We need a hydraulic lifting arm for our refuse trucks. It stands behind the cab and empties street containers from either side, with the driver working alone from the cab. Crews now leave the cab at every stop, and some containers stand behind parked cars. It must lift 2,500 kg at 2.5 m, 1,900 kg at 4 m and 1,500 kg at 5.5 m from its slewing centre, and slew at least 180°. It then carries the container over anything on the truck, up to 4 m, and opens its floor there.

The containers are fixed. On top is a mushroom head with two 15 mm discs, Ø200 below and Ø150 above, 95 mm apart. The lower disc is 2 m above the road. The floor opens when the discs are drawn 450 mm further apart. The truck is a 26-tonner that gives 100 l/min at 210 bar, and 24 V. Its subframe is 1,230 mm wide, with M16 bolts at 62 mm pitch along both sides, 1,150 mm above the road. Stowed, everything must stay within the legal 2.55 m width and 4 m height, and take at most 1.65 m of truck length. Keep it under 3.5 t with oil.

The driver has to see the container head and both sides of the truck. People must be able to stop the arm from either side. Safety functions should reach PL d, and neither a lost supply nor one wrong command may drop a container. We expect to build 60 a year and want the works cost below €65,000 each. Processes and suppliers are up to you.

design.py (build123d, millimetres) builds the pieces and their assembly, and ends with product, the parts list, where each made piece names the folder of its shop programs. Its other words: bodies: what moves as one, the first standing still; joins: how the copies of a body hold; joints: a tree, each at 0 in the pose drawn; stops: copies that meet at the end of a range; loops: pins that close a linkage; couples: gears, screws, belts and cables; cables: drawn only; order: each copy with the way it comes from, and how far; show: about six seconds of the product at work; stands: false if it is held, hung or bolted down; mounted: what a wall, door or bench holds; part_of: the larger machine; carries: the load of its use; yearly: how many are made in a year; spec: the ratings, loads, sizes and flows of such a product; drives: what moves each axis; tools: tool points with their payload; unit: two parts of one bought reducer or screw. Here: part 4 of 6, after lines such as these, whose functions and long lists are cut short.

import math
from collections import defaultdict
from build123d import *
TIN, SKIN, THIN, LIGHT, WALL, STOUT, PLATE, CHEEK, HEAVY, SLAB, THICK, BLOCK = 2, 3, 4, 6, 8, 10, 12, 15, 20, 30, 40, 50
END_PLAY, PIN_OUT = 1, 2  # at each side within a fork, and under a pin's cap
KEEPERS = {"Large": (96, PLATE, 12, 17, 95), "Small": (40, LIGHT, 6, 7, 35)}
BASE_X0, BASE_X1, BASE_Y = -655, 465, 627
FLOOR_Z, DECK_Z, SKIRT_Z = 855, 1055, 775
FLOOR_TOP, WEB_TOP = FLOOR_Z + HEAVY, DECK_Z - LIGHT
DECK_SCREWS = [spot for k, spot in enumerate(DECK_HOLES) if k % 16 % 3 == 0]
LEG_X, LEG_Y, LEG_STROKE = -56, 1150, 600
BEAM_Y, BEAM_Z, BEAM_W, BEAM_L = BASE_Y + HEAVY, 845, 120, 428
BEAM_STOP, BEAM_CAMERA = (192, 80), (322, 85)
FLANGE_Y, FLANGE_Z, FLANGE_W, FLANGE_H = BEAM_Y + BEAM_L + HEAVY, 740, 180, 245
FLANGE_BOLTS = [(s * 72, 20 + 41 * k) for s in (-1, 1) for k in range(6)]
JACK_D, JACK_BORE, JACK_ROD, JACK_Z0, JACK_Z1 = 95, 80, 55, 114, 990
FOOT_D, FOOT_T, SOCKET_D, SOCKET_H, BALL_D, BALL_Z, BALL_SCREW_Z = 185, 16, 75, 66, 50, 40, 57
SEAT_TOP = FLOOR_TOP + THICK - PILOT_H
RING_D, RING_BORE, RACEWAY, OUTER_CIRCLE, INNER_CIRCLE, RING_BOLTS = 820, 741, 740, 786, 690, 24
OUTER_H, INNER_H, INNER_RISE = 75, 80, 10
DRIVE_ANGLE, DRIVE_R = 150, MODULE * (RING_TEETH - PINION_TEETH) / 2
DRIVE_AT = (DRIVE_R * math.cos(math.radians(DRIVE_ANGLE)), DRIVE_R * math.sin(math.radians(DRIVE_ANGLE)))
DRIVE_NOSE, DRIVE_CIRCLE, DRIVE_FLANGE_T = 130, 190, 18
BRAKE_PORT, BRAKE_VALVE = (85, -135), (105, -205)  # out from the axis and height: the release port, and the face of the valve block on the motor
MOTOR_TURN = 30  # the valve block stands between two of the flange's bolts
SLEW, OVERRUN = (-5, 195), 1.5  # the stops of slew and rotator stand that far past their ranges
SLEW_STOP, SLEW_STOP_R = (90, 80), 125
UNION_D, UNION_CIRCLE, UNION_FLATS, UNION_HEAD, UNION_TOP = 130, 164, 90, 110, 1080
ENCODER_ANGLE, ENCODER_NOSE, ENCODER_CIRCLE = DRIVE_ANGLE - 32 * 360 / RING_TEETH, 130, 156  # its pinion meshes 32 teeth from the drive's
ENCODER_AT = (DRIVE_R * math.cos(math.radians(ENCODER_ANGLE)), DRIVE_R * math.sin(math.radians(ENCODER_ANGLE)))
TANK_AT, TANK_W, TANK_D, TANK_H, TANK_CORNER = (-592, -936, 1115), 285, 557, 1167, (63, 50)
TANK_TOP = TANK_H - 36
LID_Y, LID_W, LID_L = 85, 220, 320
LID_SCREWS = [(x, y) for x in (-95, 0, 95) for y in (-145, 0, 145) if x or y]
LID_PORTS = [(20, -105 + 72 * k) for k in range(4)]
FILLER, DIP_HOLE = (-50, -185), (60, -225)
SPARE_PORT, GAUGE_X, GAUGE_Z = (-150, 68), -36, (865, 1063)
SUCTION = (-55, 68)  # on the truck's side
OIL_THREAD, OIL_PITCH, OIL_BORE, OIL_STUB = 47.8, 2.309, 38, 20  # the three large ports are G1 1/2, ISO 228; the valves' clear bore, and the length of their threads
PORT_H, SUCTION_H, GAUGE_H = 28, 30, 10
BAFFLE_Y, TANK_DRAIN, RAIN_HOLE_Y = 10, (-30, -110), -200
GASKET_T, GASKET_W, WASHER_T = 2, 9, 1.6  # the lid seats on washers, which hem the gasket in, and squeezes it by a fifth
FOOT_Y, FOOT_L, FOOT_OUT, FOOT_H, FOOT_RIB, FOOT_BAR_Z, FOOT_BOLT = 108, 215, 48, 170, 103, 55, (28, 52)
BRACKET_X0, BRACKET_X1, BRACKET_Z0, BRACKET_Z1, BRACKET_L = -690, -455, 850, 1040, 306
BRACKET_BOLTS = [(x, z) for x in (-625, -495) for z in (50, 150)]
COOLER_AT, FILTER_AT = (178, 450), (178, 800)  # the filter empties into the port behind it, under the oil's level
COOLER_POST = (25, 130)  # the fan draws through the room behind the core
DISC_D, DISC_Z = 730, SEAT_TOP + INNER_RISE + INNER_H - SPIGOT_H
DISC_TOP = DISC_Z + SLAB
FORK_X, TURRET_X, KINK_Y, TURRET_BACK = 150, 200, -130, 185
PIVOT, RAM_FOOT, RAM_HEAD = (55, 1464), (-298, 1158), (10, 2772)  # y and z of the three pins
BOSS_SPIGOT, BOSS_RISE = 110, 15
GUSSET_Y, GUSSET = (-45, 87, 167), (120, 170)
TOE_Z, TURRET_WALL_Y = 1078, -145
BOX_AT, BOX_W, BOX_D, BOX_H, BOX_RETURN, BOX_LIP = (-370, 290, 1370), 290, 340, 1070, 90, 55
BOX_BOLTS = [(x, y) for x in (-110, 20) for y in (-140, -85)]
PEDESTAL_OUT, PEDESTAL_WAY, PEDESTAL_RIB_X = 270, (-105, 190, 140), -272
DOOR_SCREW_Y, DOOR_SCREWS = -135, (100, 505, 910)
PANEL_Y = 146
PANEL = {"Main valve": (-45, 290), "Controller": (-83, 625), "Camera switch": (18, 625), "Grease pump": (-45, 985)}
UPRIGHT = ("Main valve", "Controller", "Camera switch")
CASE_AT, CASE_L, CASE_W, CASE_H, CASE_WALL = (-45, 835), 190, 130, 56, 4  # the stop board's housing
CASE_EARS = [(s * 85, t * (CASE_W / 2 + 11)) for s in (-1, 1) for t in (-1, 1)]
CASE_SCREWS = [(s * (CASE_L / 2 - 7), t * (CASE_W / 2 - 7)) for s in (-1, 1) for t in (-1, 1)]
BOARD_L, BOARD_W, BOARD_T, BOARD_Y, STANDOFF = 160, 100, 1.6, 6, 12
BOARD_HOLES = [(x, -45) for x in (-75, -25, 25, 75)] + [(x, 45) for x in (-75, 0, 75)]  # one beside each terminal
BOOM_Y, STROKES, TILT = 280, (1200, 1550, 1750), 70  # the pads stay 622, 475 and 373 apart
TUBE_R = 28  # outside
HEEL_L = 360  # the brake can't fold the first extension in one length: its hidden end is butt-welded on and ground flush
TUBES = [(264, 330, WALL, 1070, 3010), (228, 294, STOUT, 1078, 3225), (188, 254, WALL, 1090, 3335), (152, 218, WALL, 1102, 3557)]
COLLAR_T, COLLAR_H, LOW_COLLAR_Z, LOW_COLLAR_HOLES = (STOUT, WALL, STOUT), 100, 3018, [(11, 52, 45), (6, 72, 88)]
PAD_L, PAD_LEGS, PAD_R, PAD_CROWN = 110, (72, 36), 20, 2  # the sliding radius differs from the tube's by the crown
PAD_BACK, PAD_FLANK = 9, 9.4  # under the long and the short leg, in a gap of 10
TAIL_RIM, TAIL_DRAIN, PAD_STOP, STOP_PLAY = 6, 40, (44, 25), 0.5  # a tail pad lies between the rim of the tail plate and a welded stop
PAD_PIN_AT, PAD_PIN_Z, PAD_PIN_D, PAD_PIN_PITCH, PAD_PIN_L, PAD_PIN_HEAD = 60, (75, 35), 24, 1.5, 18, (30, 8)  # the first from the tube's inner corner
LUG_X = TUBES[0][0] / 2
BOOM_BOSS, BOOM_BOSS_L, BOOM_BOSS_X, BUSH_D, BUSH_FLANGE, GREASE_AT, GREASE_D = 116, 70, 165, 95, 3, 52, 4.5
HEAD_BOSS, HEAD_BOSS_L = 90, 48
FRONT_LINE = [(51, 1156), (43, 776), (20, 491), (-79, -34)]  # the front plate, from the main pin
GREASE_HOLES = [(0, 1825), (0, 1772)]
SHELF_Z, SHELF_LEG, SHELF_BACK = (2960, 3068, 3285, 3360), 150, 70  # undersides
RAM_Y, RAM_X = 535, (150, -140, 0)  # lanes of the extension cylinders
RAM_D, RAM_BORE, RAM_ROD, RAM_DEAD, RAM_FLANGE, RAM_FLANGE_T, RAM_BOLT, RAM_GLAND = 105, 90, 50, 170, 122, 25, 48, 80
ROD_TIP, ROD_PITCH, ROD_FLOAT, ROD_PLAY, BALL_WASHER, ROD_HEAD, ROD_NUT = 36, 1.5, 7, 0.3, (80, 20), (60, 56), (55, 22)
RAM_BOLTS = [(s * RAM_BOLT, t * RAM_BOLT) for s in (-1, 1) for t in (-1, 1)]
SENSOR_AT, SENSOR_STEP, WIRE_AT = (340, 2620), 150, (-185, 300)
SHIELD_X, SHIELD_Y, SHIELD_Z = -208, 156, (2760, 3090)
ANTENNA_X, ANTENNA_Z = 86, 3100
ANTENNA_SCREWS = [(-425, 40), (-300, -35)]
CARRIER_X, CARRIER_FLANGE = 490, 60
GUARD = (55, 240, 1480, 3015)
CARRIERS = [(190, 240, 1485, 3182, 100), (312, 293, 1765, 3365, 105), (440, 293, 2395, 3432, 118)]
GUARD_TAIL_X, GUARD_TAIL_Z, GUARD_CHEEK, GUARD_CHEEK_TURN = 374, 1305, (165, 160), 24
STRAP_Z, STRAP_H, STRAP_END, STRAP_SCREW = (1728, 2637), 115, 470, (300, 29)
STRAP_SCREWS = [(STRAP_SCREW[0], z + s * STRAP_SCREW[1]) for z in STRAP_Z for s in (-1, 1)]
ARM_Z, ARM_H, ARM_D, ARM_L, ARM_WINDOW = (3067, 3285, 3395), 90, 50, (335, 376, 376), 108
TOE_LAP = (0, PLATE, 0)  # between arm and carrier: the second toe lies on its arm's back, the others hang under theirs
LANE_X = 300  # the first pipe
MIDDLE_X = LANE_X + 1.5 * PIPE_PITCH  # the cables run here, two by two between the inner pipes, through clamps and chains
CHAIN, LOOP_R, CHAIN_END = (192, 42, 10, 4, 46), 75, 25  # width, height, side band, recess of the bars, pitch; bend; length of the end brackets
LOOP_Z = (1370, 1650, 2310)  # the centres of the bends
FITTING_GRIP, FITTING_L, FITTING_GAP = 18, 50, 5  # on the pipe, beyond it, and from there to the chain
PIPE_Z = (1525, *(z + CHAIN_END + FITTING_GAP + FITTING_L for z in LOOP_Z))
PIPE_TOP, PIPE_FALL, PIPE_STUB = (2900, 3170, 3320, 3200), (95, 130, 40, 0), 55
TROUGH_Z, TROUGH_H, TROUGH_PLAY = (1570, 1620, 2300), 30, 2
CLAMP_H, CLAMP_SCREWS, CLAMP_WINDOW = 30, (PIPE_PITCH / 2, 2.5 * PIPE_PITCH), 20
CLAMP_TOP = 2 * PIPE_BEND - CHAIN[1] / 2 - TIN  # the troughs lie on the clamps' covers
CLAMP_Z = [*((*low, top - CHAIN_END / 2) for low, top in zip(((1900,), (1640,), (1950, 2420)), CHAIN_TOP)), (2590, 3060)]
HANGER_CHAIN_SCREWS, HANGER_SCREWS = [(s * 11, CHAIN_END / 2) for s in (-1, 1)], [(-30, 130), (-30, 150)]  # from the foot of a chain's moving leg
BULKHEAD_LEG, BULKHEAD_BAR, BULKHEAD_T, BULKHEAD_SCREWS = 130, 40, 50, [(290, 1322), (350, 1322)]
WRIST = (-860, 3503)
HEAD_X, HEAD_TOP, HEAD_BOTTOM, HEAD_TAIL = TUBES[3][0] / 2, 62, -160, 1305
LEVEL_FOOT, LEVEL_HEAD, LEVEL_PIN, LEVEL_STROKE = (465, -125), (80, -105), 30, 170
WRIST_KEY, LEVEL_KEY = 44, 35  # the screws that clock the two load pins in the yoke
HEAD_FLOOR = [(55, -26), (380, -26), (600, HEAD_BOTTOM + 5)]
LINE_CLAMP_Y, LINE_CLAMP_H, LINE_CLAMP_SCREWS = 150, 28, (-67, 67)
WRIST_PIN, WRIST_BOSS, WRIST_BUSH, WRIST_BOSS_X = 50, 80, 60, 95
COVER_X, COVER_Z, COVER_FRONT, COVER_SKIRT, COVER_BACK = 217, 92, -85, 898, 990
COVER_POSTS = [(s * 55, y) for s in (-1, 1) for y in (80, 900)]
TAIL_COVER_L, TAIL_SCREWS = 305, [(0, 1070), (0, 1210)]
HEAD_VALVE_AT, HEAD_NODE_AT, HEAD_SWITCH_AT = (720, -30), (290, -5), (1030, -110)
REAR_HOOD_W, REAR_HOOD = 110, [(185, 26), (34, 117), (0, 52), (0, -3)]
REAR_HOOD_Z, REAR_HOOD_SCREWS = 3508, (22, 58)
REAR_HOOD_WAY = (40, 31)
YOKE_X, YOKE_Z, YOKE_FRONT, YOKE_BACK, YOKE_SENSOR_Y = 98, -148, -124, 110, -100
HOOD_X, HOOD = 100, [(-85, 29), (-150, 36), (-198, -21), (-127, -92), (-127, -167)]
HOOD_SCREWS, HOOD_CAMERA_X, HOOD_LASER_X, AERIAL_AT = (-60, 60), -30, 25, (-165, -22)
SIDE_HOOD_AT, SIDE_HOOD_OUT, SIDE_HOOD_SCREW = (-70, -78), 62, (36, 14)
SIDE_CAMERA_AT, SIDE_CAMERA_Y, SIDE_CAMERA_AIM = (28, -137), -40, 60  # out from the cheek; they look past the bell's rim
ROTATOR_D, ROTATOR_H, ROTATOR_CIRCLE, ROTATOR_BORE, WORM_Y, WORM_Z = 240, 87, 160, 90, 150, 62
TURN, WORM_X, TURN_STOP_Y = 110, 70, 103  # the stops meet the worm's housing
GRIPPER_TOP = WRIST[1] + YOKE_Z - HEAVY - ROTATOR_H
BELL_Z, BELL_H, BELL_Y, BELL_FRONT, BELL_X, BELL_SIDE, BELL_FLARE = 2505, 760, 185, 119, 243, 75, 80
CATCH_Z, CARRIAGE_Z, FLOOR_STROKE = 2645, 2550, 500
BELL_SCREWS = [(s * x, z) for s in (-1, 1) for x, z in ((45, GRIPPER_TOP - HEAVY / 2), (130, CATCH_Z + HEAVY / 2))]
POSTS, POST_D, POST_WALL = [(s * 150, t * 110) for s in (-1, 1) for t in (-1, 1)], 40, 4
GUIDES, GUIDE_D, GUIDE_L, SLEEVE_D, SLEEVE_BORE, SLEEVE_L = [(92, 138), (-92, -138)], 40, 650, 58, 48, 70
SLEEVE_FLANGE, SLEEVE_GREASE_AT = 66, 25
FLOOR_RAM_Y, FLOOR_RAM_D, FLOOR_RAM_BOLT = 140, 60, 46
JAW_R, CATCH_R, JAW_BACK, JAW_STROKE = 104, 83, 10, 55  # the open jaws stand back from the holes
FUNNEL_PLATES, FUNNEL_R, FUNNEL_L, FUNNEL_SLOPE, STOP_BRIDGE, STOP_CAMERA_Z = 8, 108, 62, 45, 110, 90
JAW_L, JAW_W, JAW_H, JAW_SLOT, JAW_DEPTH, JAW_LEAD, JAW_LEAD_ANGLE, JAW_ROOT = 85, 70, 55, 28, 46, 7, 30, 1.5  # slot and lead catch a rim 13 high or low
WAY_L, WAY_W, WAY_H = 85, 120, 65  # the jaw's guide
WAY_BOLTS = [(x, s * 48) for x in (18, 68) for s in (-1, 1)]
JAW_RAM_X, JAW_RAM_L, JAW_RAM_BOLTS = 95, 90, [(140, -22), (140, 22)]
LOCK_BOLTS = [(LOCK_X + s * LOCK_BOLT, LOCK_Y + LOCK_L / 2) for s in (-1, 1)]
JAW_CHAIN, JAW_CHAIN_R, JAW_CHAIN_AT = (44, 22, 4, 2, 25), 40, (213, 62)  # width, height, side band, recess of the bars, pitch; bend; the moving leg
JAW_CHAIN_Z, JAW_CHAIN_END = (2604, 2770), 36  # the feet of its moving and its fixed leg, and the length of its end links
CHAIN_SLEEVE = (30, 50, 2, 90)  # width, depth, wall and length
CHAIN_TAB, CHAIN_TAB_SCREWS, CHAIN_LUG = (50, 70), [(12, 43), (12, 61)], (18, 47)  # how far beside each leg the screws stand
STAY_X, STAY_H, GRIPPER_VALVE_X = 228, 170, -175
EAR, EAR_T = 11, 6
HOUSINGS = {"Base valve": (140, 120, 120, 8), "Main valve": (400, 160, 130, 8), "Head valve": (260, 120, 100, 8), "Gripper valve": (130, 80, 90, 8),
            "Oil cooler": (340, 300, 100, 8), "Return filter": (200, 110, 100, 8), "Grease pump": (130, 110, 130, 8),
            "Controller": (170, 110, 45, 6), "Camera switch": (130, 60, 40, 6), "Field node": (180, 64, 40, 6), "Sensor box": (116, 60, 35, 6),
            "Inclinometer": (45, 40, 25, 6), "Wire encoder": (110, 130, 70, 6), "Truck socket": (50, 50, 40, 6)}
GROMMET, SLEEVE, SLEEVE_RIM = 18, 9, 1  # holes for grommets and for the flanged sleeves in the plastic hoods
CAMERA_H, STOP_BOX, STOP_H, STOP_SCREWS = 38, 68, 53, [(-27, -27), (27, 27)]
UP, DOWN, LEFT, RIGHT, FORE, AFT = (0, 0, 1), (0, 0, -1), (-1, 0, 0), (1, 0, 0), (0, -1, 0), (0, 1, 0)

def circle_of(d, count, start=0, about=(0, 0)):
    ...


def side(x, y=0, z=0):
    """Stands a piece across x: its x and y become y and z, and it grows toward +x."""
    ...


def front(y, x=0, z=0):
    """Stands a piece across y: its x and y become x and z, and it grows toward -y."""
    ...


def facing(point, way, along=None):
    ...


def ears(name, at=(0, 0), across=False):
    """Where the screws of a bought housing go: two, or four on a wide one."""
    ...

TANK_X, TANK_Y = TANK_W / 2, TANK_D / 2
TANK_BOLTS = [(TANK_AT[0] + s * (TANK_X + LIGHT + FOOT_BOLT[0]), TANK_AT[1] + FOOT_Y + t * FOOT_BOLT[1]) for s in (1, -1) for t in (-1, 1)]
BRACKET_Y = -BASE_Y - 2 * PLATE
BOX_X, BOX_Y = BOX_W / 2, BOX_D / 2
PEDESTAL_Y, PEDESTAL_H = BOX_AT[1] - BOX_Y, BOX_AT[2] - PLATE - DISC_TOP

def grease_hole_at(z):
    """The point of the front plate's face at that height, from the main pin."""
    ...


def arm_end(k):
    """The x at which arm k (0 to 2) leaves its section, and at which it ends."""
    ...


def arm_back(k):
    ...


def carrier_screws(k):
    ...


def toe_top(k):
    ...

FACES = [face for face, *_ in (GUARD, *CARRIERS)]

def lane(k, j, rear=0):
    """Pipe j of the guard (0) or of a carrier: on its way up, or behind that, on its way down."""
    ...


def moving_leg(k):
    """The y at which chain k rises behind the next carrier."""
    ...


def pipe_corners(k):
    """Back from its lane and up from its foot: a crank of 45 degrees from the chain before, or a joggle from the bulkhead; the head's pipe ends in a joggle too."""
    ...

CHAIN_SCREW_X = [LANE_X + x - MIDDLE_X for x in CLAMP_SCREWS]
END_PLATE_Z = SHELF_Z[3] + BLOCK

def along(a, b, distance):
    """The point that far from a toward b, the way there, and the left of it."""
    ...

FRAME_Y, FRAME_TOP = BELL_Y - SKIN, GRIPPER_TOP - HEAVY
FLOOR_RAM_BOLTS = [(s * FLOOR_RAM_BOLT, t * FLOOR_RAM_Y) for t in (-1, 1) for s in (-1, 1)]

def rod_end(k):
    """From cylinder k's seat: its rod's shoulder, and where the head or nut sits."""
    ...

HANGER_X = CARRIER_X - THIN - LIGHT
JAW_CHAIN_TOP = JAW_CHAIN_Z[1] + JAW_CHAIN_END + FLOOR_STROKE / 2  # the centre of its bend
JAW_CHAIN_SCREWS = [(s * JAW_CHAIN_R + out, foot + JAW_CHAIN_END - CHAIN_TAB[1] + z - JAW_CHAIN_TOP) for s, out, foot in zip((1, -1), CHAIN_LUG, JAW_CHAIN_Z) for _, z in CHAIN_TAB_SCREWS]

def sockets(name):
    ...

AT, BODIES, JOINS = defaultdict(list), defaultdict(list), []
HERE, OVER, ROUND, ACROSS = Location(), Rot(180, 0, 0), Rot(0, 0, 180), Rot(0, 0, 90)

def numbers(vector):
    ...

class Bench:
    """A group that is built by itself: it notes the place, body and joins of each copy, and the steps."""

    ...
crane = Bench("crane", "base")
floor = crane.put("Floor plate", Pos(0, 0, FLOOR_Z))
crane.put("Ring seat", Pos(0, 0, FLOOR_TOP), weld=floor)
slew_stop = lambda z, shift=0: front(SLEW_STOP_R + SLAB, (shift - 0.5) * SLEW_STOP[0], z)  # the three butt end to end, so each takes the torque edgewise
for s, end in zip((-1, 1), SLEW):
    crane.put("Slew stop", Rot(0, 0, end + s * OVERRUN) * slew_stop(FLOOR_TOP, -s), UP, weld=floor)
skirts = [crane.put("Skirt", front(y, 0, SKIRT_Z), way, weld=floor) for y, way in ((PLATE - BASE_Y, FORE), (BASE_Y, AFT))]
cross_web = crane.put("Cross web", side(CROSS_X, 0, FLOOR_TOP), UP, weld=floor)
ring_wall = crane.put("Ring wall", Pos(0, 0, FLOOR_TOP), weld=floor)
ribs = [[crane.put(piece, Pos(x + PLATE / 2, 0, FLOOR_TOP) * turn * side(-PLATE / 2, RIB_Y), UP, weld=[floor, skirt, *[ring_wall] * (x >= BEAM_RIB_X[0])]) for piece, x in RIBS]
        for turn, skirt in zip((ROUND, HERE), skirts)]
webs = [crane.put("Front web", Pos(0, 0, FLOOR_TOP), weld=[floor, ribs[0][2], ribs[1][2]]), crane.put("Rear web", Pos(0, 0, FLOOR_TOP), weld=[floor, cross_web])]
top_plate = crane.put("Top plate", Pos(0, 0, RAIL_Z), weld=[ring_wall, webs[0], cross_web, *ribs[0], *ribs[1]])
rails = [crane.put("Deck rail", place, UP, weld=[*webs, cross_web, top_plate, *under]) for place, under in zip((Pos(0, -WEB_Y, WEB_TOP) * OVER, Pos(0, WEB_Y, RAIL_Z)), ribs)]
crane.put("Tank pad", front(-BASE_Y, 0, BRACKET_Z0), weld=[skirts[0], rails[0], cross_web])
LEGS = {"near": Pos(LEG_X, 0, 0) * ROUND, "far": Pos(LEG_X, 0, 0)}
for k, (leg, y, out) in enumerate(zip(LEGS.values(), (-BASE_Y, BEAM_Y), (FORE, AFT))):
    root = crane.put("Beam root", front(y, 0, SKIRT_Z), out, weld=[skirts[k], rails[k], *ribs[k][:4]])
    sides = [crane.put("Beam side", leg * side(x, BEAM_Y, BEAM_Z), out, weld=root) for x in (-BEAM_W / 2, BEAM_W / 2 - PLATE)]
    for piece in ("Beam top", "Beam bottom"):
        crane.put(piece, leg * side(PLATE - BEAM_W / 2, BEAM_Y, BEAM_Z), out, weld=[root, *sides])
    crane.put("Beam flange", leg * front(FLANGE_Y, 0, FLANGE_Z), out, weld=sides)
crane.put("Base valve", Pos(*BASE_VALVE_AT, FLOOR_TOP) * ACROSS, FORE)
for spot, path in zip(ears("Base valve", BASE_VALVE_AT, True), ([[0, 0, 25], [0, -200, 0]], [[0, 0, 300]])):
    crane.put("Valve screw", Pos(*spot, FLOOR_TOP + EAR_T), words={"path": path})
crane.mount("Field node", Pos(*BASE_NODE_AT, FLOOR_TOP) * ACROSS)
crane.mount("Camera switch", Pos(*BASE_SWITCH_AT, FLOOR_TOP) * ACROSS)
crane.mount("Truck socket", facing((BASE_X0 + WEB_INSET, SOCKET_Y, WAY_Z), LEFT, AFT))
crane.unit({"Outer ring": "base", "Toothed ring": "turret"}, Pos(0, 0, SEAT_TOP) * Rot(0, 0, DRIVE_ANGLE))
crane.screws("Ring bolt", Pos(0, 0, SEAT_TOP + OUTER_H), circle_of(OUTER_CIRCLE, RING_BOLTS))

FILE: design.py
for (name, leg), s, out in zip(LEGS.items(), (-1, 1), (FORE, AFT)):
    crane.unit({"Jack barrel": "base", "Jack rod": f"{name} leg"}, leg * Pos(0, LEG_Y, JACK_Z1) * OVER, out)
    crane.screws("Jack bolt", leg * facing((0, FLANGE_Y + CHEEK, FLANGE_Z), AFT, LEFT), FLANGE_BOLTS)
    crane.put("Foot", leg * Pos(0, LEG_Y, 0), DOWN, body=f"{name} foot")
    for t in (-1, 1):
        crane.put("Foot screw", leg * facing((t * (SOCKET_D + 1) / 2, LEG_Y, BALL_SCREW_Z), (t, 0, 0)), body=f"{name} foot")
    flank = lambda at, along: facing((LEG_X - BEAM_W / 2, s * (BEAM_Y + at[0]), BEAM_Z + at[1]), LEFT, along)
    station = flank(BEAM_STOP, FORE if s < 0 else UP)
    crane.unit({"Stop station": "base", "Stop button": "base"}, station)
    crane.screws("Stop screw", station * Pos(0, 0, STOP_H), STOP_SCREWS)
    crane.sight("Camera", flank(BEAM_CAMERA, (0, s, -2)))

# ---- turret
turret = Bench("turret", "turret")
disc = turret.put("Turret disc", Pos(0, 0, DISC_Z))
turret.put("Slew stop", slew_stop(DISC_Z - SLEW_STOP[1]), DOWN, weld=disc)
cheeks = [turret.put(piece, Pos(0, 0, DISC_TOP), weld=disc) for piece in ("Left cheek", "Right cheek")]
turret.put("Turret wall", front(TURRET_WALL_Y, 0, DISC_TOP), UP, weld=[disc, *cheeks])
turret.put("Turret toe", Pos(0, RAM_FOOT[0], TOE_Z), weld=cheeks)
for s, cheek, gussets in zip((-1, 1), cheeks, (GUSSET_Y[::2], GUSSET_Y)):  # on the left the pedestal is the middle gusset
    for y in gussets:
        turret.put("Turret gusset", Pos(0, y, DISC_TOP) * Rot(0, 0, 90 - 90 * s) * front(PLATE / 2, TURRET_X), (s, 0, 0), weld=[disc, cheek])
    turret.put("Main boss", facing((s * (TURRET_X + BOSS_RISE), *PIVOT), (-s, 0, 0)), (s, 0, 0), weld=cheek)
    turret.put("Fork boss", facing((s * (FORK_X + BOSS_RISE), *RAM_FOOT), (-s, 0, 0)), (s, 0, 0), weld=cheek)
for spot in ((-TURRET_X, PIVOT[0], PIVOT[1] - KEEPERS["Large"][4]), (-FORK_X, RAM_FOOT[0] + KEEPERS["Large"][4], RAM_FOOT[1])):
    turret.put("Keeper pad", facing(spot, LEFT), weld=cheeks[0])
pedestal = turret.put("Pedestal", front(PEDESTAL_Y + PLATE, -TURRET_X, DISC_TOP), LEFT, weld=[disc, cheeks[0]])
rib = turret.put("Pedestal rib", side(PEDESTAL_RIB_X, PEDESTAL_Y + PLATE, BOX_AT[2] - PLATE), AFT, weld=pedestal)
turret.put("Box shelf", Pos(*BOX_AT) * Pos(0, 0, -PLATE), LEFT, weld=[pedestal, rib, cheeks[0]])
crane.take(turret, UP)
crane.screws("Ring bolt", Pos(0, 0, SEAT_TOP + INNER_RISE) * OVER, circle_of(INNER_CIRCLE, RING_BOLTS), "turret")
drive = Pos(*DRIVE_AT, FLOOR_Z) * Rot(0, 0, DRIVE_ANGLE)
crane.unit({"Slew gearbox": "base", "Slew brake": "base", "Slew motor": "base", "Slew pinion": "pinion", "Slew rotor": "rotor"}, drive, DOWN)
crane.screws("Drive bolt", drive * Pos(0, 0, -DRIVE_FLANGE_T) * OVER, circle_of(DRIVE_CIRCLE, 6, 30))
encoder = Pos(*ENCODER_AT, FLOOR_Z) * Rot(0, 0, ENCODER_ANGLE)
crane.unit({"Slew encoder": "base", "Encoder pinion": "encoder pinion"}, encoder, DOWN)
crane.screws("Module screw", encoder * Pos(0, 0, -EAR_T) * OVER, circle_of(ENCODER_CIRCLE, 4, 45))
crane.unit({"Union body": "base", "Union spindle": "turret"}, Pos(0, 0, FLOOR_Z), DOWN)
crane.screws("Union bolt", Pos(0, 0, FLOOR_Z - PLATE) * OVER, circle_of(UNION_CIRCLE, 4, 45))
for piece, out in (("Near deck", FORE), ("Far deck", AFT)):
    crane.put(piece, Pos(0, 0, WEB_TOP), out, words={"travel": 2 * BASE_Y})

crane.screws("Deck screw", Pos(0, 0, DECK_Z), DECK_SCREWS)


# ---- boom and extensions
def tube_on(bench, k, word):
    """Welds two half shells, and gives the shells, the collar's halves, and the halves that take the tail pads."""
    z0, z1 = TUBES[k][3:]
    seat = Pos(0, BOOM_Y, z0 + HEEL_L * (k == 1))
    heels = shells = [bench.put(f"{word} shell", seat)]
    shells.append(bench.put(f"{word} shell", seat * ROUND, AFT, weld=shells))
    if k == 1:
        heels = [bench.put("First heel", Pos(0, BOOM_Y, z0), DOWN, weld=shells[0])]
        heels.append(bench.put("First heel", Pos(0, BOOM_Y, z0) * ROUND, DOWN, weld=[shells[1], *heels]))
    if k:
        bench.put(f"{word} tail", Pos(0, BOOM_Y, z0 - WALL), DOWN, weld=heels)
        for j, place in enumerate(corners(k, 0, z0 + PAD_L + STOP_PLAY + PAD_STOP[1] / 2)):
            bench.put("Pad stop", place * Pos(TUBE_R + PAD_STOP[0] / 2, 0, 0) * OVER, weld=heels[j // 2])
    return shells, collar_on(bench, word, z1 - COLLAR_H, shells) if k < 3 else [], heels


def collar_on(bench, word, z, shells):
    half = bench.put(f"{word} collar", Pos(0, BOOM_Y, z), FORE, weld=shells[0])
    return half, bench.put(f"{word} collar", Pos(0, BOOM_Y, z) * ROUND, AFT, weld=[shells[1], half])


def corners(k, inset, z):
    """The places of four pads, that far inside the corners of tube k: two at the front, two at the back."""
    x, y = (size / 2 - inset for size in TUBES[k][:2])
    return [facing((s * x, BOOM_Y + t * y, z), (0, -t, 0), (-s, 0, 0)) for t in (-1, 1) for s in (-1, 1)]


def drawn_out(*benches, but=()):
    return {copy: [0, 0, 2 * COLLAR_H] for bench in benches for copy in BODIES[bench.body] if copy not in but}


def arm_on(bench, k, *holders):
    (root, end), back, face = arm_end(k), arm_back(k), CARRIERS[k][0]
    channel_arm = bench.put("Long arm" if k else "Short arm", side(root, back - ARM_D, ARM_Z[k]), weld=holders)
    back_plate = bench.put("Long arm plate" if k else "Arm plate", front(back, end - ARM_WINDOW, ARM_Z[k]), RIGHT, weld=[channel_arm, holders[-1]])
    if TOE_LAP[k]:
        bench.put("Second toe", front(face, end, toe_top(k)), AFT, weld=[channel_arm, back_plate])
    else:
        bench.put("Arm toe" if k else "First toe", front(face, MIDDLE_X if k else end, toe_top(k)), DOWN, weld=channel_arm)


boom, *sections = (Bench(name, name) for name in ("boom", "first", "second", "third"))
(shells, collars, _), *inner = (tube_on(bench, k, bench.name.title()) for k, bench in enumerate([boom, *sections]))
lugs = [boom.put("Boom lug", side(x, *PIVOT), (s, 0, 0), weld=shells[0]) for s, x in ((-1, -LUG_X - HEAVY), (1, LUG_X))]
eyes = {}
for s, lug in zip((-1, 1), lugs):
    boom.put("Lug boss", facing((s * (LUG_X + HEAVY - HEAD_BOSS_L), *RAM_HEAD), (s, 0, 0)), weld=lug, way=(-s, 0, 0))
    eyes[s] = boom.put("Boom boss", facing((s * BOOM_BOSS_X, *PIVOT), (-s, 0, 0)), (s, 0, 0), weld=lug)
boom_front = boom.put("Boom front", side(-LUG_X, *PIVOT), FORE, weld=lugs)
boom.put("Boom shelf", Pos(0, RAM_Y, SHELF_Z[0]), AFT, weld=collars[1])
boom.put("Sensor pad", side(-LUG_X - PLATE, *SENSOR_AT), LEFT, weld=shells[1])
boom.put("Sensor shield", front(SHIELD_Y), LEFT, weld=[shells[0], collars[0]])
for z in STRAP_Z:
    boom.put("Guard strap", front(GUARD[0], LUG_X + HEAVY, z), RIGHT, weld=lugs[1])
for s, eye in eyes.items():
    boom.put("Main bush", facing((s * (BOOM_BOSS_X + BUSH_FLANGE), *PIVOT), (-s, 0, 0)), (s, 0, 0), press=eye)

first, second, third = sections
low_collars = collar_on(first, "Low", LOW_COLLAR_Z, inner[0][0])
first.put("First shelf", Pos(0, RAM_Y, SHELF_Z[1]), AFT, weld=low_collars[1])
arm_on(first, 0, low_collars[0])
ANTENNA_Y = BOOM_Y - TUBES[1][1] / 2 - COLLAR_T[1]
for x in (-ANTENNA_X - THIN, ANTENNA_X):
    first.put("Antenna cheek", side(x, ANTENNA_Y, ANTENNA_Z), FORE, weld=[low_collars[0], inner[0][1][0]])
arm_on(second, 1, *inner[1][1])
second.put("Second shelf", Pos(0, RAM_Y, SHELF_Z[2]), AFT, weld=inner[1][1][1])

HEAD = Pos(0, *WRIST)
head_shelf = third.put("Head shelf", Pos(0, RAM_Y, SHELF_Z[3]), AFT, weld=inner[2][0][1])
frame = Bench("head frame", "third", HEAD)  # welded and bored by itself, then welded onto the third extension
sides = [frame.put("Head side", side(-HEAD_X - PLATE))]
left_welds = [frame.put("Nose tube", side(-HEAD_X), weld=sides[0]), frame.put("Head bottom", side(-HEAD_X), weld=sides[0]),
              frame.put("Head end", front(HEAD_TAIL, 0, END_PLATE_Z - WRIST[1]), AFT, weld=sides[0]), frame.put("Head top", Pos(0, 0, HEAD_TOP - WALL), weld=sides[0])]
sides.append(frame.put("Head side", side(HEAD_X), weld=left_welds))
eyes = {s: frame.put("Wrist boss", facing((s * WRIST_BOSS_X, 0, 0), (-s, 0, 0)), (s, 0, 0), weld=cheek) for s, cheek in zip((-1, 1), sides)}
third.take(frame, UP)
_, head_bottom, head_end, head_top = left_welds
JOINS += [[piece, other, "weld"] for piece in (*sides, head_top) for other in inner[2][0]]
JOINS += [[head_bottom, inner[2][0][0], "weld"], *([piece, head_shelf, "weld"] for piece in (*sides, head_end))]
for spot in COVER_POSTS:
    third.put("Cover post", HEAD * Pos(*spot, HEAD_TOP), weld=head_top)
third.put("Wire tab", Pos(0, WIRE_AT[1], SHELF_Z[3]), LEFT, weld=sides[0])
arm_on(third, 2, sides[1])
for s, eye in eyes.items():
    third.put("Wrist bush", facing((s * (YOKE_X - 0.5), *WRIST), (-s, 0, 0)), (s, 0, 0), press=eye)

links = [boom, *sections]
for k, (outer, section) in enumerate(zip(links, sections)):
    for j, place in enumerate(corners(k + 1, 0, TUBES[k + 1][3] + PAD_L / 2)):
        section.put("Second tail pad" if k == 1 else "Tail pad", place, section.way(DOWN, place), press=inner[k][2][j // 2])
    boom.take(section, UP, 2300)
    for j, place in enumerate(corners(k, TUBES[k][2], TUBES[k][4] - PAD_L / 2)):  # slid in while the section is drawn out
        boom.put("Pad shim", place, UP, outer.body, {"aside": drawn_out(section)})
        boom.put("Mouth pad", place * Pos(PAD_FLANK, 0, PAD_BACK), UP, outer.body, {"aside": drawn_out(section)})
        for drop in PAD_PIN_Z[:1 if j > 1 and k != 1 else 2]:  # a shelf covers the upper rear holes
            head = Pos(0, 0, PAD_L / 2 - drop) * place * Pos(PAD_PIN_AT, 0, -PAD_PIN_L) * OVER
            boom.put("Rear pad pin" if j > 1 else "Pad pin", head, body=outer.body)
            if j < 2:
                boom.put("Grease nipple", head * Pos(0, 0, PAD_PIN_HEAD[1]), body=outer.body)
for k in (2, 1, 0):
    outer, section, seat, (shoulder, top) = links[k], sections[k], Pos(RAM_X[k], RAM_Y, SHELF_Z[k]), rod_end(k)
    ram = Bench(f"{section.name} cylinder", section.body, seat)
    ram.unit({f"{section.name.title()} extension barrel": outer.body, f"{section.name.title()} extension rod": section.body}, HERE)
    ram.put("Ball washer", Pos(0, 0, shoulder), words={"travel": 2 * top})
    if k == 2:  # its flange doesn't pass the first shelf: the inner sections are lowered onto it
        boom.take(ram, AFT, aside=drawn_out(second, third, but=ram.copies))
    else:
        boom.take(ram, path=[[0, 0, -top - 2 * ROD_NUT[1]], [0, 300, 0]])
    for x, y in RAM_BOLTS:
        round_the_barrel = {"path": [[0, 0, -60], [x / 2, 0, 0], [0, 300, 0]]} if k == 2 else None
        boom.put("Cylinder bolt", seat * Pos(x, y, -RAM_FLANGE_T) * OVER, body=outer.body, words=round_the_barrel)
    boom.put("Ball washer", seat * Pos(0, 0, top - ROD_PLAY - BALL_WASHER[1]), body=section.body)
    boom.put("Rod nut" if k == 2 else "Rod head", seat * Pos(0, 0, top), body=section.body)
for x, z in GREASE_HOLES:
    inward = along(*FRONT_LINE[2:], 0)[2]
    boom.put("Grommet", Pos(x, *PIVOT) * facing((0, *grease_hole_at(z)), (0, -inward.X, -inward.Y)), press=boom_front)
boom.mount("Wire encoder", facing((-LUG_X - PLATE, *SENSOR_AT), LEFT, UP))
boom.mount("Inclinometer", facing((-LUG_X - PLATE, SENSOR_AT[0], SENSOR_AT[1] - SENSOR_STEP), LEFT, AFT))
crane.take(boom, UP, 600)
crane.pin("Main pin", PIVOT, 2 * (TURRET_X + BOSS_RISE), "Large", "Large", DOWN, "turret")
TILT_WAY = Vector(0, *RAM_HEAD) - Vector(0, *RAM_FOOT)
crane.unit({"Tilt barrel": "tilt barrel", "Tilt rod": "tilt rod"}, facing((0, *RAM_FOOT), tuple(TILT_WAY.normalized()), RIGHT), FORE)
crane.pin("Foot pin", RAM_FOOT, 2 * (FORK_X + BOSS_RISE), "Large", "Large", AFT, "turret")
crane.pin("Head pin", RAM_HEAD, 2 * (LUG_X + HEAVY), "Medium", "Large", AFT, "boom")

# ---- guard and carriers, each with its clamps and four pipes
def pipe_ends(k, j):
    """Where pipe j of the guard or of a carrier starts, and where it ends."""
    (x, y), (start, *_, end) = lane(k, j), pipe_corners(k)
    return (x, y + start[0], PIPE_Z[k]), (x, lane(k, j, 1)[1] if PIPE_FALL[k] else y + end[0], PIPE_TOP[k] - PIPE_FALL[k])


RACKS = [("Guard", "Guard pipe", "Guard trough", "First chain"), ("First carrier", "Long pipe", "First trough", "Second chain"),
         ("Second carrier", "Short pipe", "Second trough", "Third chain"), ("Third carrier", "Head pipe", None, None)]
for k, (piece, tube, bed, chain) in reversed([*enumerate(RACKS)]):
    face, rack, spots = FACES[k], Bench(piece.lower(), links[k].body), carrier_screws(k - 1) if k else STRAP_SCREWS
    web = rack.put(piece, Pos(CARRIER_X, face, CARRIERS[k - 1][2] if k else GUARD_TAIL_Z))
    if k == 0:
        rack.put("Guard cheek", Pos(GUARD_TAIL_X, face + THIN, GUARD_TAIL_Z) * Rot(0, 0, GUARD_CHEEK_TURN) * front(THIN), RIGHT, weld=web)
    for spot in spots:
        rack.put("Clinch nut", facing((spot[0], face + THIN, spot[1]), AFT), press=web)
    clamps = [rack.put("Pipe clamp", Pos(*lane(k, 0), z) * OVER, AFT) for z in CLAMP_Z[k]]
    pipes = [rack.put(tube, facing((*lane(k, j), PIPE_Z[k]), UP, AFT), AFT, clamp=clamps) for j in range(4)]
    for z in CLAMP_Z[k]:
        rack.put("Clamp cover", Pos(*lane(k, 0), z), AFT)
        rack.screws("Pipe screw", front(face, LANE_X, z), [(x, 0) for x in CLAMP_SCREWS])
    for j, copy in enumerate(pipes):
        for end, way in list(zip(pipe_ends(k, j), (DOWN, DOWN if k < 3 else UP)))[k == 0:]:
            rack.put("Hose fitting", facing(end, tuple(-Vector(way)), AFT), way, crimp=copy)
    if k == 0:
        rack.put("Bulkhead", Pos(0, face + THIN, 0), words={"path": [[0, 0, -FITTING_GRIP - 1], [0, 300, 0]]}, crimp=pipes)
        rack.screws("Clamp screw", front(face), BULKHEAD_SCREWS)
    if chain:
        floor_y, (*low, top) = lane(k, 0)[1] + CLAMP_TOP + TIN, [z for z in CLAMP_Z[k] if z > TROUGH_Z[k]]
        rack.put(bed, Pos(MIDDLE_X, floor_y - TIN, TROUGH_Z[k]), AFT)
        rack.screws("Hood screw", facing((MIDDLE_X, floor_y, 0), AFT, UP), [(z, x) for z in low for x in CHAIN_SCREW_X])
        rack.unit({chain: rack.body, f"{chain} end": sections[k].body}, Pos(MIDDLE_X, moving_leg(k) - LOOP_R, LOOP_Z[k]), AFT)
        rack.screws("Clamp screw", facing((MIDDLE_X, floor_y + CHAIN[3], top), AFT), [(x, 0) for x in CHAIN_SCREW_X])
    crane.take(rack, path=[[0, 5, 0], [300, 0, 0]])
    lap = TOE_LAP[k - 1] if k else 0
    for spot in spots:
        crane.put("Toe screw" if lap else "Clamp screw", front(face - lap - WALL, *spot), body=rack.body, words={"travel": ARM_D + lap})
    if chain:
        hanger, body = side(HANGER_X, moving_leg(k), LOOP_Z[k]), sections[k].body
        crane.put("Chain hanger", hanger, AFT, body)
        for y, z in HANGER_SCREWS:
            crane.put("Hanger screw", hanger * Pos(y, z) * OVER, body=body)
        crane.screws("Clamp screw", hanger * Pos(0, 0, LIGHT), HANGER_CHAIN_SCREWS, body)

# ---- gripper
GRIPPER = Pos(0, WRIST[0], 0)


def jaws_on(bench, z, radius, word):
    for turn, hand in ((HERE, "right"), (ROUND, "left")):
        place, body = Pos(0, 0, z + HEAVY) * turn * Pos(radius + JAW_BACK, 0, 0), f"{hand} {word}"
        slide = Bench(body, body, GRIPPER * place)
        slide.unit({"Jaw barrel": bench.body, "Jaw rod": body}, HERE)
        slide.put("Jaw", facing((0, 0, JAW_H / 2), LEFT, UP))
        slide.put("Lock guide" if word == "jaw" else "Jaw guide", body=bench.body)
        bench.take(slide, path=[[0, 0, CHAIN_SLEEVE[3]], [300 * v for v in bench.way(RIGHT, turn)]])
        bench.screws("Jaw guide bolt", place * Pos(0, 0, WAY_H), WAY_BOLTS)
        bench.screws("Jaw cylinder bolt", place * Pos(0, 0, JAW_H), JAW_RAM_BOLTS)
        if word == "jaw":
            bench.unit({"Lock barrel": bench.body, "Lock rod": f"{hand} lock"}, place, bench.way(AFT, turn))
            bench.screws("Jaw cylinder bolt", place * Pos(0, 0, JAW_H), LOCK_BOLTS)


gripper, carriage = Bench("gripper", "gripper", GRIPPER), Bench("carriage", "carriage", GRIPPER)
catch_plate = gripper.put("Catch plate", Pos(0, 0, CATCH_Z))
SLEEVES = [facing((x, y, CATCH_Z + SLEEVE_L), DOWN, (s, s, 0)) for s, (x, y) in zip((1, -1), GUIDES)]
sleeves = [gripper.put("Guide sleeve", place, UP, weld=catch_plate) for place in SLEEVES]
ribs = [gripper.put("Catch rib", turn * Pos(0, 0, CATCH_Z + HEAVY), weld=catch_plate) for turn in (HERE, ROUND)]
gripper.put("Mushroom stop", side(-HEAVY / 2, 0, CATCH_Z + HEAVY), UP, weld=ribs)
posts = [gripper.put("Gripper post", Pos(*spot, CATCH_Z + HEAVY), weld=catch_plate) for spot in POSTS]
CHAIN_SEAT = Pos(JAW_CHAIN_AT[0] - JAW_CHAIN_R, JAW_CHAIN_AT[1], JAW_CHAIN_TOP)
TAB_Y, TAB_X = JAW_CHAIN_AT[1] + JAW_CHAIN[0] / 2, [CHAIN_SEAT.position.X + x for x, _ in JAW_CHAIN_SCREWS[::2]]
for turn, post in ((HERE, posts[3]), (ROUND, posts[0])):
    gripper.put("Chain sleeve", turn * Pos(*JAW_CHAIN_AT, CATCH_Z), weld=catch_plate)
    seat = turn * facing((TAB_X[1] + CHAIN_TAB_SCREWS[0][0], TAB_Y, JAW_CHAIN_Z[1] + JAW_CHAIN_END - CHAIN_TAB[1]), AFT, LEFT)
    gripper.put("Chain tab", seat, gripper.way(FORE, turn), weld=post, words={"travel": 40})
gripper_top = gripper.put("Gripper top", Pos(0, 0, FRAME_TOP), weld=posts)
for turn, y in ((-TURN - OVERRUN, TURN_STOP_Y + HEAVY), (180 + TURN + OVERRUN, -TURN_STOP_Y)):
    gripper.put("Rotator stop", Rot(0, 0, turn) * front(y, WORM_X, GRIPPER_TOP), UP, weld=gripper_top)
gripper.put("Camera stay", side(STAY_X, 0, FRAME_TOP), RIGHT, weld=gripper_top)
for place, sleeve in zip(SLEEVES, sleeves):
    gripper.put("Guide bush", place * Pos(0, 0, -BUSH_FLANGE), UP, press=sleeve)
    gripper.put("Grease nipple", place * facing((SLEEVE_FLANGE / 2, 0, SLEEVE_GREASE_AT), RIGHT))
gripper.unit({"Rotator housing": "yoke", "Rotator output": "gripper"}, Pos(0, 0, GRIPPER_TOP))
gripper.screws("Rotator bolt", Pos(0, 0, FRAME_TOP) * OVER, circle_of(ROTATOR_CIRCLE, 6))
gripper.mount("Gripper valve", Pos(GRIPPER_VALVE_X, 0, FRAME_TOP) * OVER * ACROSS, LEFT)
gripper.mount("Sensor box", facing((STAY_X, 0, FRAME_TOP - STAY_H / 2), LEFT, UP), travel=120)
gripper.sight("Camera", facing((HEAVY / 2, 0, CATCH_Z + HEAVY + STOP_CAMERA_Z), RIGHT, DOWN))  # it looks down through both holes, at the mushroom
jaws_on(gripper, CATCH_Z, CATCH_R, "catch")
for s in (-1, 1):
    gripper.unit({"Floor barrel": "gripper", "Floor rod": "carriage"}, facing((0, s * FLOOR_RAM_Y, FRAME_TOP), DOWN, (s, 0, 0)), (0, s, 0))
gripper.screws("Floor cylinder bolt", Pos(0, 0, FRAME_TOP - CHEEK) * OVER, FLOOR_RAM_BOLTS)
sledge = carriage.put("Carriage", Pos(0, 0, CARRIAGE_Z))
for k in range(FUNNEL_PLATES):
    carriage.put("Funnel plate", Rot(0, 0, 360 * k / FUNNEL_PLATES) * Pos(0, FUNNEL_R, CARRIAGE_Z) * Rot(-FUNNEL_SLOPE, 0, 0) * Rot(0, 180, 0), DOWN, weld=sledge)
for turn, spot in zip((HERE, ROUND), GUIDES):
    for lie in (Pos(0, 0, CARRIAGE_Z + HEAVY), Pos(0, 0, CARRIAGE_Z + HEAVY + THICK) * OVER):
        carriage.put("Jaw seat", turn * lie, UP, weld=sledge)
    carriage.put("Guide socket", Pos(*spot, CARRIAGE_Z + HEAVY), weld=sledge)
    carriage.put("Chain tab", turn * front(TAB_Y + LIGHT, TAB_X[0] - CHAIN_TAB_SCREWS[0][0], CARRIAGE_Z + HEAVY), UP, weld=sledge)
jaws_on(carriage, CARRIAGE_Z, JAW_R, "jaw")
for spot in GUIDES:
    carriage.put("Guide rod", Pos(*spot, CARRIAGE_Z + HEAVY))
    carriage.put("Guide rod bolt", Pos(*spot, CARRIAGE_Z) * OVER)
gripper.take(carriage, DOWN, GUIDE_L)
gripper.screws("Floor cylinder bolt", Pos(0, 0, CARRIAGE_Z + HEAVY + CHEEK), FLOOR_RAM_BOLTS, "carriage")
for turn in (HERE, ROUND):
    gripper.unit({"Jaw chain": "gripper", "Jaw chain leg": "carriage"}, turn * CHAIN_SEAT, in_place="threaded")
    for spots, body in ((JAW_CHAIN_SCREWS[:2], "carriage"), (JAW_CHAIN_SCREWS[2:], "gripper")):
        for x, z in spots:
            gripper.put("Hood screw", turn * CHAIN_SEAT * facing((x, JAW_CHAIN[0] / 2 + LIGHT, z), AFT), body=body)

# ---- wrist
yoke = Bench("yoke", "yoke", HEAD)
yoke_plate = yoke.put("Yoke plate", Pos(0, 0, YOKE_Z - HEAVY))
LUGS = {s: facing((s * (YOKE_X + CHEEK), SIDE_CAMERA_Y + s * WALL / 2, 0), (0, -s, 0), (s, 0, 0)) for s in (-1, 1)}
for s, x in ((-1, -YOKE_X - CHEEK), (1, YOKE_X)):
    yoke.put("Camera lug", LUGS[s], (s, 0, 0), weld=yoke.put("Yoke cheek", side(x), UP, weld=yoke_plate))
yoke.put("Hose bushing", Pos(0, 0, YOKE_Z), press=yoke_plate)
yoke.mount("Inclinometer", Pos(0, YOKE_SENSOR_Y, YOKE_Z))
gripper.take(yoke, UP)
gripper.screws("Rotator bolt", Pos(0, 0, WRIST[1] + YOKE_Z), circle_of(ROTATOR_CIRCLE, 6), "yoke")
head = Bench("head", "third", HEAD)
head.steps = crane.steps
LEVEL_WAY = Vector(0, *LEVEL_HEAD) - Vector(0, *LEVEL_FOOT)
head.put("Line clamp", Pos(0, LINE_CLAMP_Y, 0), DOWN)
head.screws("Pipe screw", Pos(0, LINE_CLAMP_Y, HEAD_FLOOR[0][1] - LINE_CLAMP_H) * OVER, [(x, 0) for x in LINE_CLAMP_SCREWS])
head.unit({"Level barrel": "level barrel", "Level rod": "level rod"}, facing((0, *LEVEL_FOOT), tuple(LEVEL_WAY.normalized()), RIGHT), DOWN)
head.pin("Level foot pin", LEVEL_FOOT, 2 * (HEAD_X + PLATE), "Small", "Small", AFT, "third")
head.take(gripper, DOWN)
for piece, (y, z), way, key, size, lid in (("Load pin", (0, 0), UP, WRIST_KEY, "Medium", "Wrist cap"), ("Level load pin", LEVEL_HEAD, AFT, LEVEL_KEY, "Small", None)):
    place = facing((0, y, z), RIGHT, way)
    head.put(piece, place, LEFT, "yoke")
    head.put("Key screw", place * Pos(-key, 0, -YOKE_X - CHEEK - 10) * OVER, body="yoke")
    head.cap(place * Pos(0, 0, YOKE_X + CHEEK + PIN_OUT), size, "yoke", lid)
head.mount("Head valve", facing((-HEAD_X - PLATE, *HEAD_VALVE_AT), LEFT, AFT))
head.mount("Field node", facing((-HEAD_X - PLATE, *HEAD_NODE_AT), LEFT, AFT))
head.mount("Camera switch", facing((-HEAD_X - PLATE, *HEAD_SWITCH_AT), LEFT, AFT))


# ---- hoods, cameras and covers
def under_roof(x, start, end, distance, looks):
    """The place of a camera's pad inside a folded hood; looks: 1 toward end, -1 toward start."""
    spot, way, inward = along(start, end, distance)
    spot += inward * SKIN
    return facing((x, spot.X, spot.Y), (0, inward.X, inward.Y), (0, looks * way.X, looks * way.Y))


hood = Bench("wrist hood", "yoke", HEAD)
wrap = hood.put("Wrist hood", side(SKIN - HOOD_X))
hood_sides = [hood.put("Wrist hood side", side(x), (s, 0, 0), weld=wrap) for s, x in ((-1, -HOOD_X), (1, HOOD_X - SKIN))]
hood.put("Clinch nut", facing((SKIN - HOOD_X, *AERIAL_AT), RIGHT), press=hood_sides[0])
seats = {piece: under_roof(x, *HOOD[1:3], 32, 1) for piece, x in (("Camera", HOOD_CAMERA_X), ("Laser", HOOD_LASER_X))}
for seat in seats.values():
    hood.put("Camera pad", seat, weld=wrap)
for piece, seat in seats.items():
    hood.sight(piece, seat * Pos(0, 0, WALL), (0, 1, 0))
hood.put("Satellite aerial", facing((-HOOD_X, *AERIAL_AT), LEFT))
head.take(hood, FORE)
head.screws("Hood screw", front(HOOD[-1][0], 0, YOKE_Z - HEAVY / 2), [(x, 0) for x in HOOD_SCREWS], "yoke")
head.body = "yoke"
for s in (-1, 1):
    x = s * (YOKE_X + CHEEK)
    head.sight("Camera", front(SIDE_CAMERA_Y - WALL / 2, x + s * SIDE_CAMERA_AT[0], SIDE_CAMERA_AT[1]) * Rot(0, 0, s * SIDE_CAMERA_AIM - 90), (s, 0, 0))
    head.put("Side hood", Pos(x, *SIDE_HOOD_AT) * Rot(0, 0, 90 - 90 * s), (s, 0, 0))
    seat = facing((x, SIDE_HOOD_AT[0] + SIDE_HOOD_SCREW[0], SIDE_HOOD_AT[1] + SIDE_HOOD_SCREW[1]), (s, 0, 0))
    head.put("Hood sleeve", seat)
    head.put("Hood screw", seat * Pos(0, 0, THIN + SLEEVE_RIM))
head.body = "third"
head.put("Head cover", Pos(0, 0, COVER_Z))
head.screws("Cover screw", Pos(0, 0, COVER_Z), COVER_POSTS)
head.put("Tail cover", front(HEAD_TAIL - 5, 0, HEAD_TOP), UP)
head.screws("Cover screw", Pos(0, 0, HEAD_TOP + SKIN), TAIL_SCREWS)
rear = Bench("rear hood", "third", Pos(0, WRIST[0] + HEAD_TAIL, REAR_HOOD_Z))
wrap = rear.put("Rear hood", side(SKIN))
for s, x in ((-1, 0), (1, REAR_HOOD_W - SKIN)):
    rear.put("Rear hood side", side(x), (s, 0, 0), weld=wrap)
seat = under_roof(REAR_HOOD_W / 2, *REAR_HOOD[:2], 45, -1)
rear.put("Camera pad", seat, weld=wrap)
crane.take(rear, AFT)
rear.steps = crane.steps
for x in REAR_HOOD_SCREWS:
    rear.put("Hood screw", facing((x, SKIN, 15), AFT))
rear.put("Grommet", facing((REAR_HOOD_WAY[0], SKIN, REAR_HOOD_WAY[1]), AFT), press=wrap, words={"travel": 250})
rear.sight("Camera", seat * Pos(0, 0, WALL), (0, 1, -1), path=[[48 * v for v in rear.way(UP, seat)], [0, 200, -100]])
crane.put("Tag antenna", side(-ANTENNA_X, ANTENNA_Y, ANTENNA_Z), DOWN, "first")
for s in (-1, 1):
    for y, z in ANTENNA_SCREWS:
        crane.put("Hood screw", facing((s * (ANTENNA_X + THIN), ANTENNA_Y + y, ANTENNA_Z + z), (s, 0, 0)), body="first")
for turn, out in ((HERE, -1), (ROUND, 1)):
    crane.put("Bell half", GRIPPER * Pos(0, 0, BELL_Z) * turn, body="gripper", words={"path": [[0, out * 30, 0], [0, 0, -30], [0, out * 200, 0], [800, 0, 0]]})
    crane.screws("Bell screw", GRIPPER * turn * front(-BELL_Y), BELL_SCREWS, "gripper")

# ---- equipment box
box = Bench("equipment box", "turret", Pos(*BOX_AT))
box_floor = box.put("Box floor")
walls = [box.put("Box right", way=RIGHT, weld=box_floor)]
walls.append(box.put("Box left", way=AFT, weld=[box_floor, *walls]))
for z in DOOR_SCREWS:
    box.put("Clinch nut", facing((SKIN - BOX_X, DOOR_SCREW_Y, z), RIGHT), press=walls[1])
box.put("Box panel", front(PANEL_Y + WALL), UP, weld=walls)
box.put("Box roof", side(-BOX_X, 0, BOX_H), UP, weld=walls)
for piece in UPRIGHT:
    box.mount(piece, front(PANEL_Y, *PANEL[piece]) * ACROSS)
box.mount("Grease pump", front(PANEL_Y, *PANEL["Grease pump"]), path=[[0, -60, 0], [0, 0, -30], [0, -300, 0]])  # under the roof's lip
case = Bench("stop case", "turret", box.frame * front(PANEL_Y, *CASE_AT))
case.put("Stop case")
board = Pos(0, BOARD_Y, EAR_T)
case.screws("Standoff", board, BOARD_HOLES)
case.put("Stop board", board * Pos(0, 0, STANDOFF))
case.screws("Board screw", board * Pos(0, 0, STANDOFF + BOARD_T), BOARD_HOLES)
case.put("Stop case lid", Pos(0, 0, CASE_H))

case.screws("Case screw", Pos(0, 0, CASE_H + LIGHT), CASE_SCREWS)
box.take(case, path=[[0, -150, 0], [0, 0, -40], [0, -200, 0]])  # past the door's nuts
box.screws("Module screw", front(PANEL_Y - EAR_T, *CASE_AT), CASE_EARS)
crane.take(box, UP)
box.steps = crane.steps
box.screws("Box bolt", Pos(0, 0, LIGHT), BOX_BOLTS)
box.put("Box door", way=FORE)
box.screws("Hood screw", facing((-BOX_X - SKIN, DOOR_SCREW_Y, 0), LEFT, UP), [(z, 0) for z in DOOR_SCREWS])

# ---- tank and its bracket
bracket = Bench("tank bracket", "base")
back = bracket.put("Bracket back", front(BRACKET_Y + PLATE, 0, BRACKET_Z0))
sides = [bracket.put("Bracket side", side(x, BRACKET_Y, BRACKET_Z0), FORE, weld=back) for x in (BRACKET_X0, BRACKET_X1 - WALL)]
end = bracket.put("Bracket end", front(BRACKET_Y - BRACKET_L, BRACKET_X1, BRACKET_Z1), weld=sides)
bracket.put("Bracket top", Pos(*TANK_AT[:2], BRACKET_Z1), weld=[back, end, *sides])
crane.take(bracket, FORE)
crane.screws("Bracket bolt", front(BRACKET_Y, 0, BRACKET_Z0), BRACKET_BOLTS)
tank = Bench("tank", "base", Pos(*TANK_AT))
bottom = tank.put("Tank bottom")
walls = [tank.put("Tank front", way=RIGHT, weld=bottom)]
walls.append(tank.put("Tank back", way=LEFT, weld=[bottom, *walls]))
tank.put("Tank baffle", front(BAFFLE_Y, 0, THIN), UP, weld=[bottom, *walls])
top = tank.put("Tank top", Pos(0, 0, TANK_TOP - LIGHT), weld=walls)
tank.put("Suction port", facing((TANK_X + SUCTION_H, *SPARE_PORT), LEFT), RIGHT, weld=walls[0])
tank.put("Suction port", facing((-TANK_X - SUCTION_H, *SUCTION), RIGHT), LEFT, weld=walls[1])
tank.put("Return port", facing((-TANK_X - SUCTION_H, *FILTER_AT), RIGHT), LEFT, weld=walls[1])
tank.put("Tank port", Pos(*FILLER, TANK_TOP + PORT_H) * OVER, UP, weld=top)
tank.put("Tank port", Pos(*TANK_DRAIN, -PORT_H), DOWN, weld=bottom)
tank.put("Lid frame", Pos(0, LID_Y, TANK_TOP), weld=top)
for z in GAUGE_Z:
    tank.put("Gauge port", facing((GAUGE_X, -TANK_Y - GAUGE_H, z), AFT), FORE, weld=walls[0])
for piece, pad, (y, z) in (("Oil cooler", "Cooler rail", COOLER_AT), ("Return filter", "Filter pad", FILTER_AT)):
    for high in sorted({high for high, _ in ears(piece)}):
        rail = tank.put(pad, facing((-TANK_X, y, z + high), LEFT, AFT), weld=walls[1])
        for across in (across for at_z, across in ears(piece) if at_z == high):
            tank.put("Cooler post", facing((-TANK_X - PLATE, y + across, z + high), LEFT), weld=rail)
for turn, wall, out in zip((HERE, ROUND), walls, (RIGHT, LEFT)):
    foot = Pos(0, FOOT_Y, BRACKET_Z1 + PLATE - TANK_AT[2]) * turn * Pos(TANK_X, 0, 0)
    pad = tank.put("Foot pad", foot * side(0), weld=wall)
    sole = tank.put("Foot sole", foot * Pos(LIGHT, 0, 0), out, weld=pad)
    stays = [tank.put("Foot rib", foot * front(s * FOOT_RIB + WALL / 2, LIGHT, WALL), out, weld=[pad, sole]) for s in (-1, 0, 1)]
    tank.put("Foot bar", foot * side(FOOT_OUT, 0, WALL + FOOT_BAR_Z), weld=stays)
tank.put("Port plug", Pos(*TANK_DRAIN, -PORT_H) * OVER)
tank.put("Lid gasket", Pos(0, LID_Y, TANK_TOP + PLATE))
tank.screws("Lid washer", Pos(0, LID_Y, TANK_TOP + PLATE), LID_SCREWS)
LID_TOP = TANK_TOP + PLATE + WASHER_T + WALL
lid = Bench("tank lid", "base", tank.frame * Pos(0, LID_Y, LID_TOP))
cover = lid.put("Tank lid", Pos(0, 0, -WALL))
for spot in LID_PORTS:
    lid.put("Tank port", Pos(*spot, PORT_H) * OVER, UP, weld=cover)
lid.screws("Port plug", Pos(0, 0, PORT_H), LID_PORTS)
tank.take(lid, UP)
tank.screws("Lid screw", Pos(0, LID_Y, LID_TOP), LID_SCREWS)
tank.put("Breather", Pos(*FILLER, TANK_TOP + PORT_H))
tank.put("Dip plug", Pos(*DIP_HOLE, TANK_TOP), snap=top)
tank.screws("Gauge plug", front(-TANK_Y - GAUGE_H, GAUGE_X), [(0, z) for z in GAUGE_Z])
tank.put("Spare plug", facing((TANK_X + SUCTION_H - OIL_STUB - 6, *SPARE_PORT), RIGHT))
for piece, at in (("Suction valve", SUCTION), ("Check valve", FILTER_AT)):
    tank.put(piece, facing((-TANK_X - SUCTION_H, *at), LEFT, UP))
for piece, at in (("Oil cooler", COOLER_AT), ("Return filter", FILTER_AT)):
    tank.mount(piece, facing((-TANK_X - PLATE - COOLER_POST[1], *at), LEFT, UP))
crane.take(tank, UP)
crane.screws("Tank bolt", Pos(0, 0, BRACKET_Z1 + PLATE + WALL), TANK_BOLTS)


def line(d, *way, finish="black rubber"):
    """A hose or cable through its corners, which are rounded; a name says which body holds the corners after it."""
    corners = []
    for item in way:
        if isinstance(item, str):
            body = item
        else:
            corners.append((body, Vector(item)))
    runs = [(b - a).normalized() for (_, a), (_, b) in zip(corners, corners[1:])]
    through = [(*corners[0], runs[0])]
    for (body, corner), come, go in zip(corners[1:], runs, runs[1:]):
        reach = 3.05 * d * math.tan(math.radians(come.get_angle(go)) / 2)
        through += [(body, corner - come * reach, come), (body, corner + go * reach, go)][reach < 1:]
    through.append((*corners[-1], runs[-1]))
    return {"d": d, "finish": finish, "through": [[body, numbers(point), numbers(run)] for body, point, run in through]}


def on(copy, *point):
    piece, k = copy.rsplit("-", 1)
    return (AT[piece][int(k) - 1] * Pos(*point)).position


def plugged(copy, k=None, out=22):
    """From a housing's socket straight out."""
    piece = copy.rsplit("-", 1)[0]
    spot, height = (0, 0) if k is None else sockets(piece)[k], HOUSINGS[piece][2]
    return on(copy, *spot, height), on(copy, *spot, height + out)


def slew_valve(across, out=BRAKE_VALVE[0]):
    return on("Slew motor-1", *Vector(across, out, BRAKE_VALVE[1]).rotate(Axis.Z, MOTOR_TURN))


def at(point, **changed):
    """The point with some of its coordinates changed."""
    return tuple(changed.get(axis, value) for axis, value in zip("xyz", point))


def hanging(d, start, end, k):
    """Down chain k, round its bend, and up behind the next carrier."""
    radius = (end[1] - start[1]) / 2
    loop = [(at(start, z=LOOP_Z[k]), DOWN), ((start[0], start[1] + radius, LOOP_Z[k] - radius), AFT), (at(end, z=LOOP_Z[k]), UP), (end, UP)]
    return {"d": d, "finish": "black rubber", "through": [[STACK[k], numbers(start), DOWN], *([STACK[k + 1], numbers(point), numbers(run)] for point, run in loop)]}


def spliced(first, *rest):
    return {**first, "through": first["through"] + [point for part in rest for point in part["through"][1:]]}
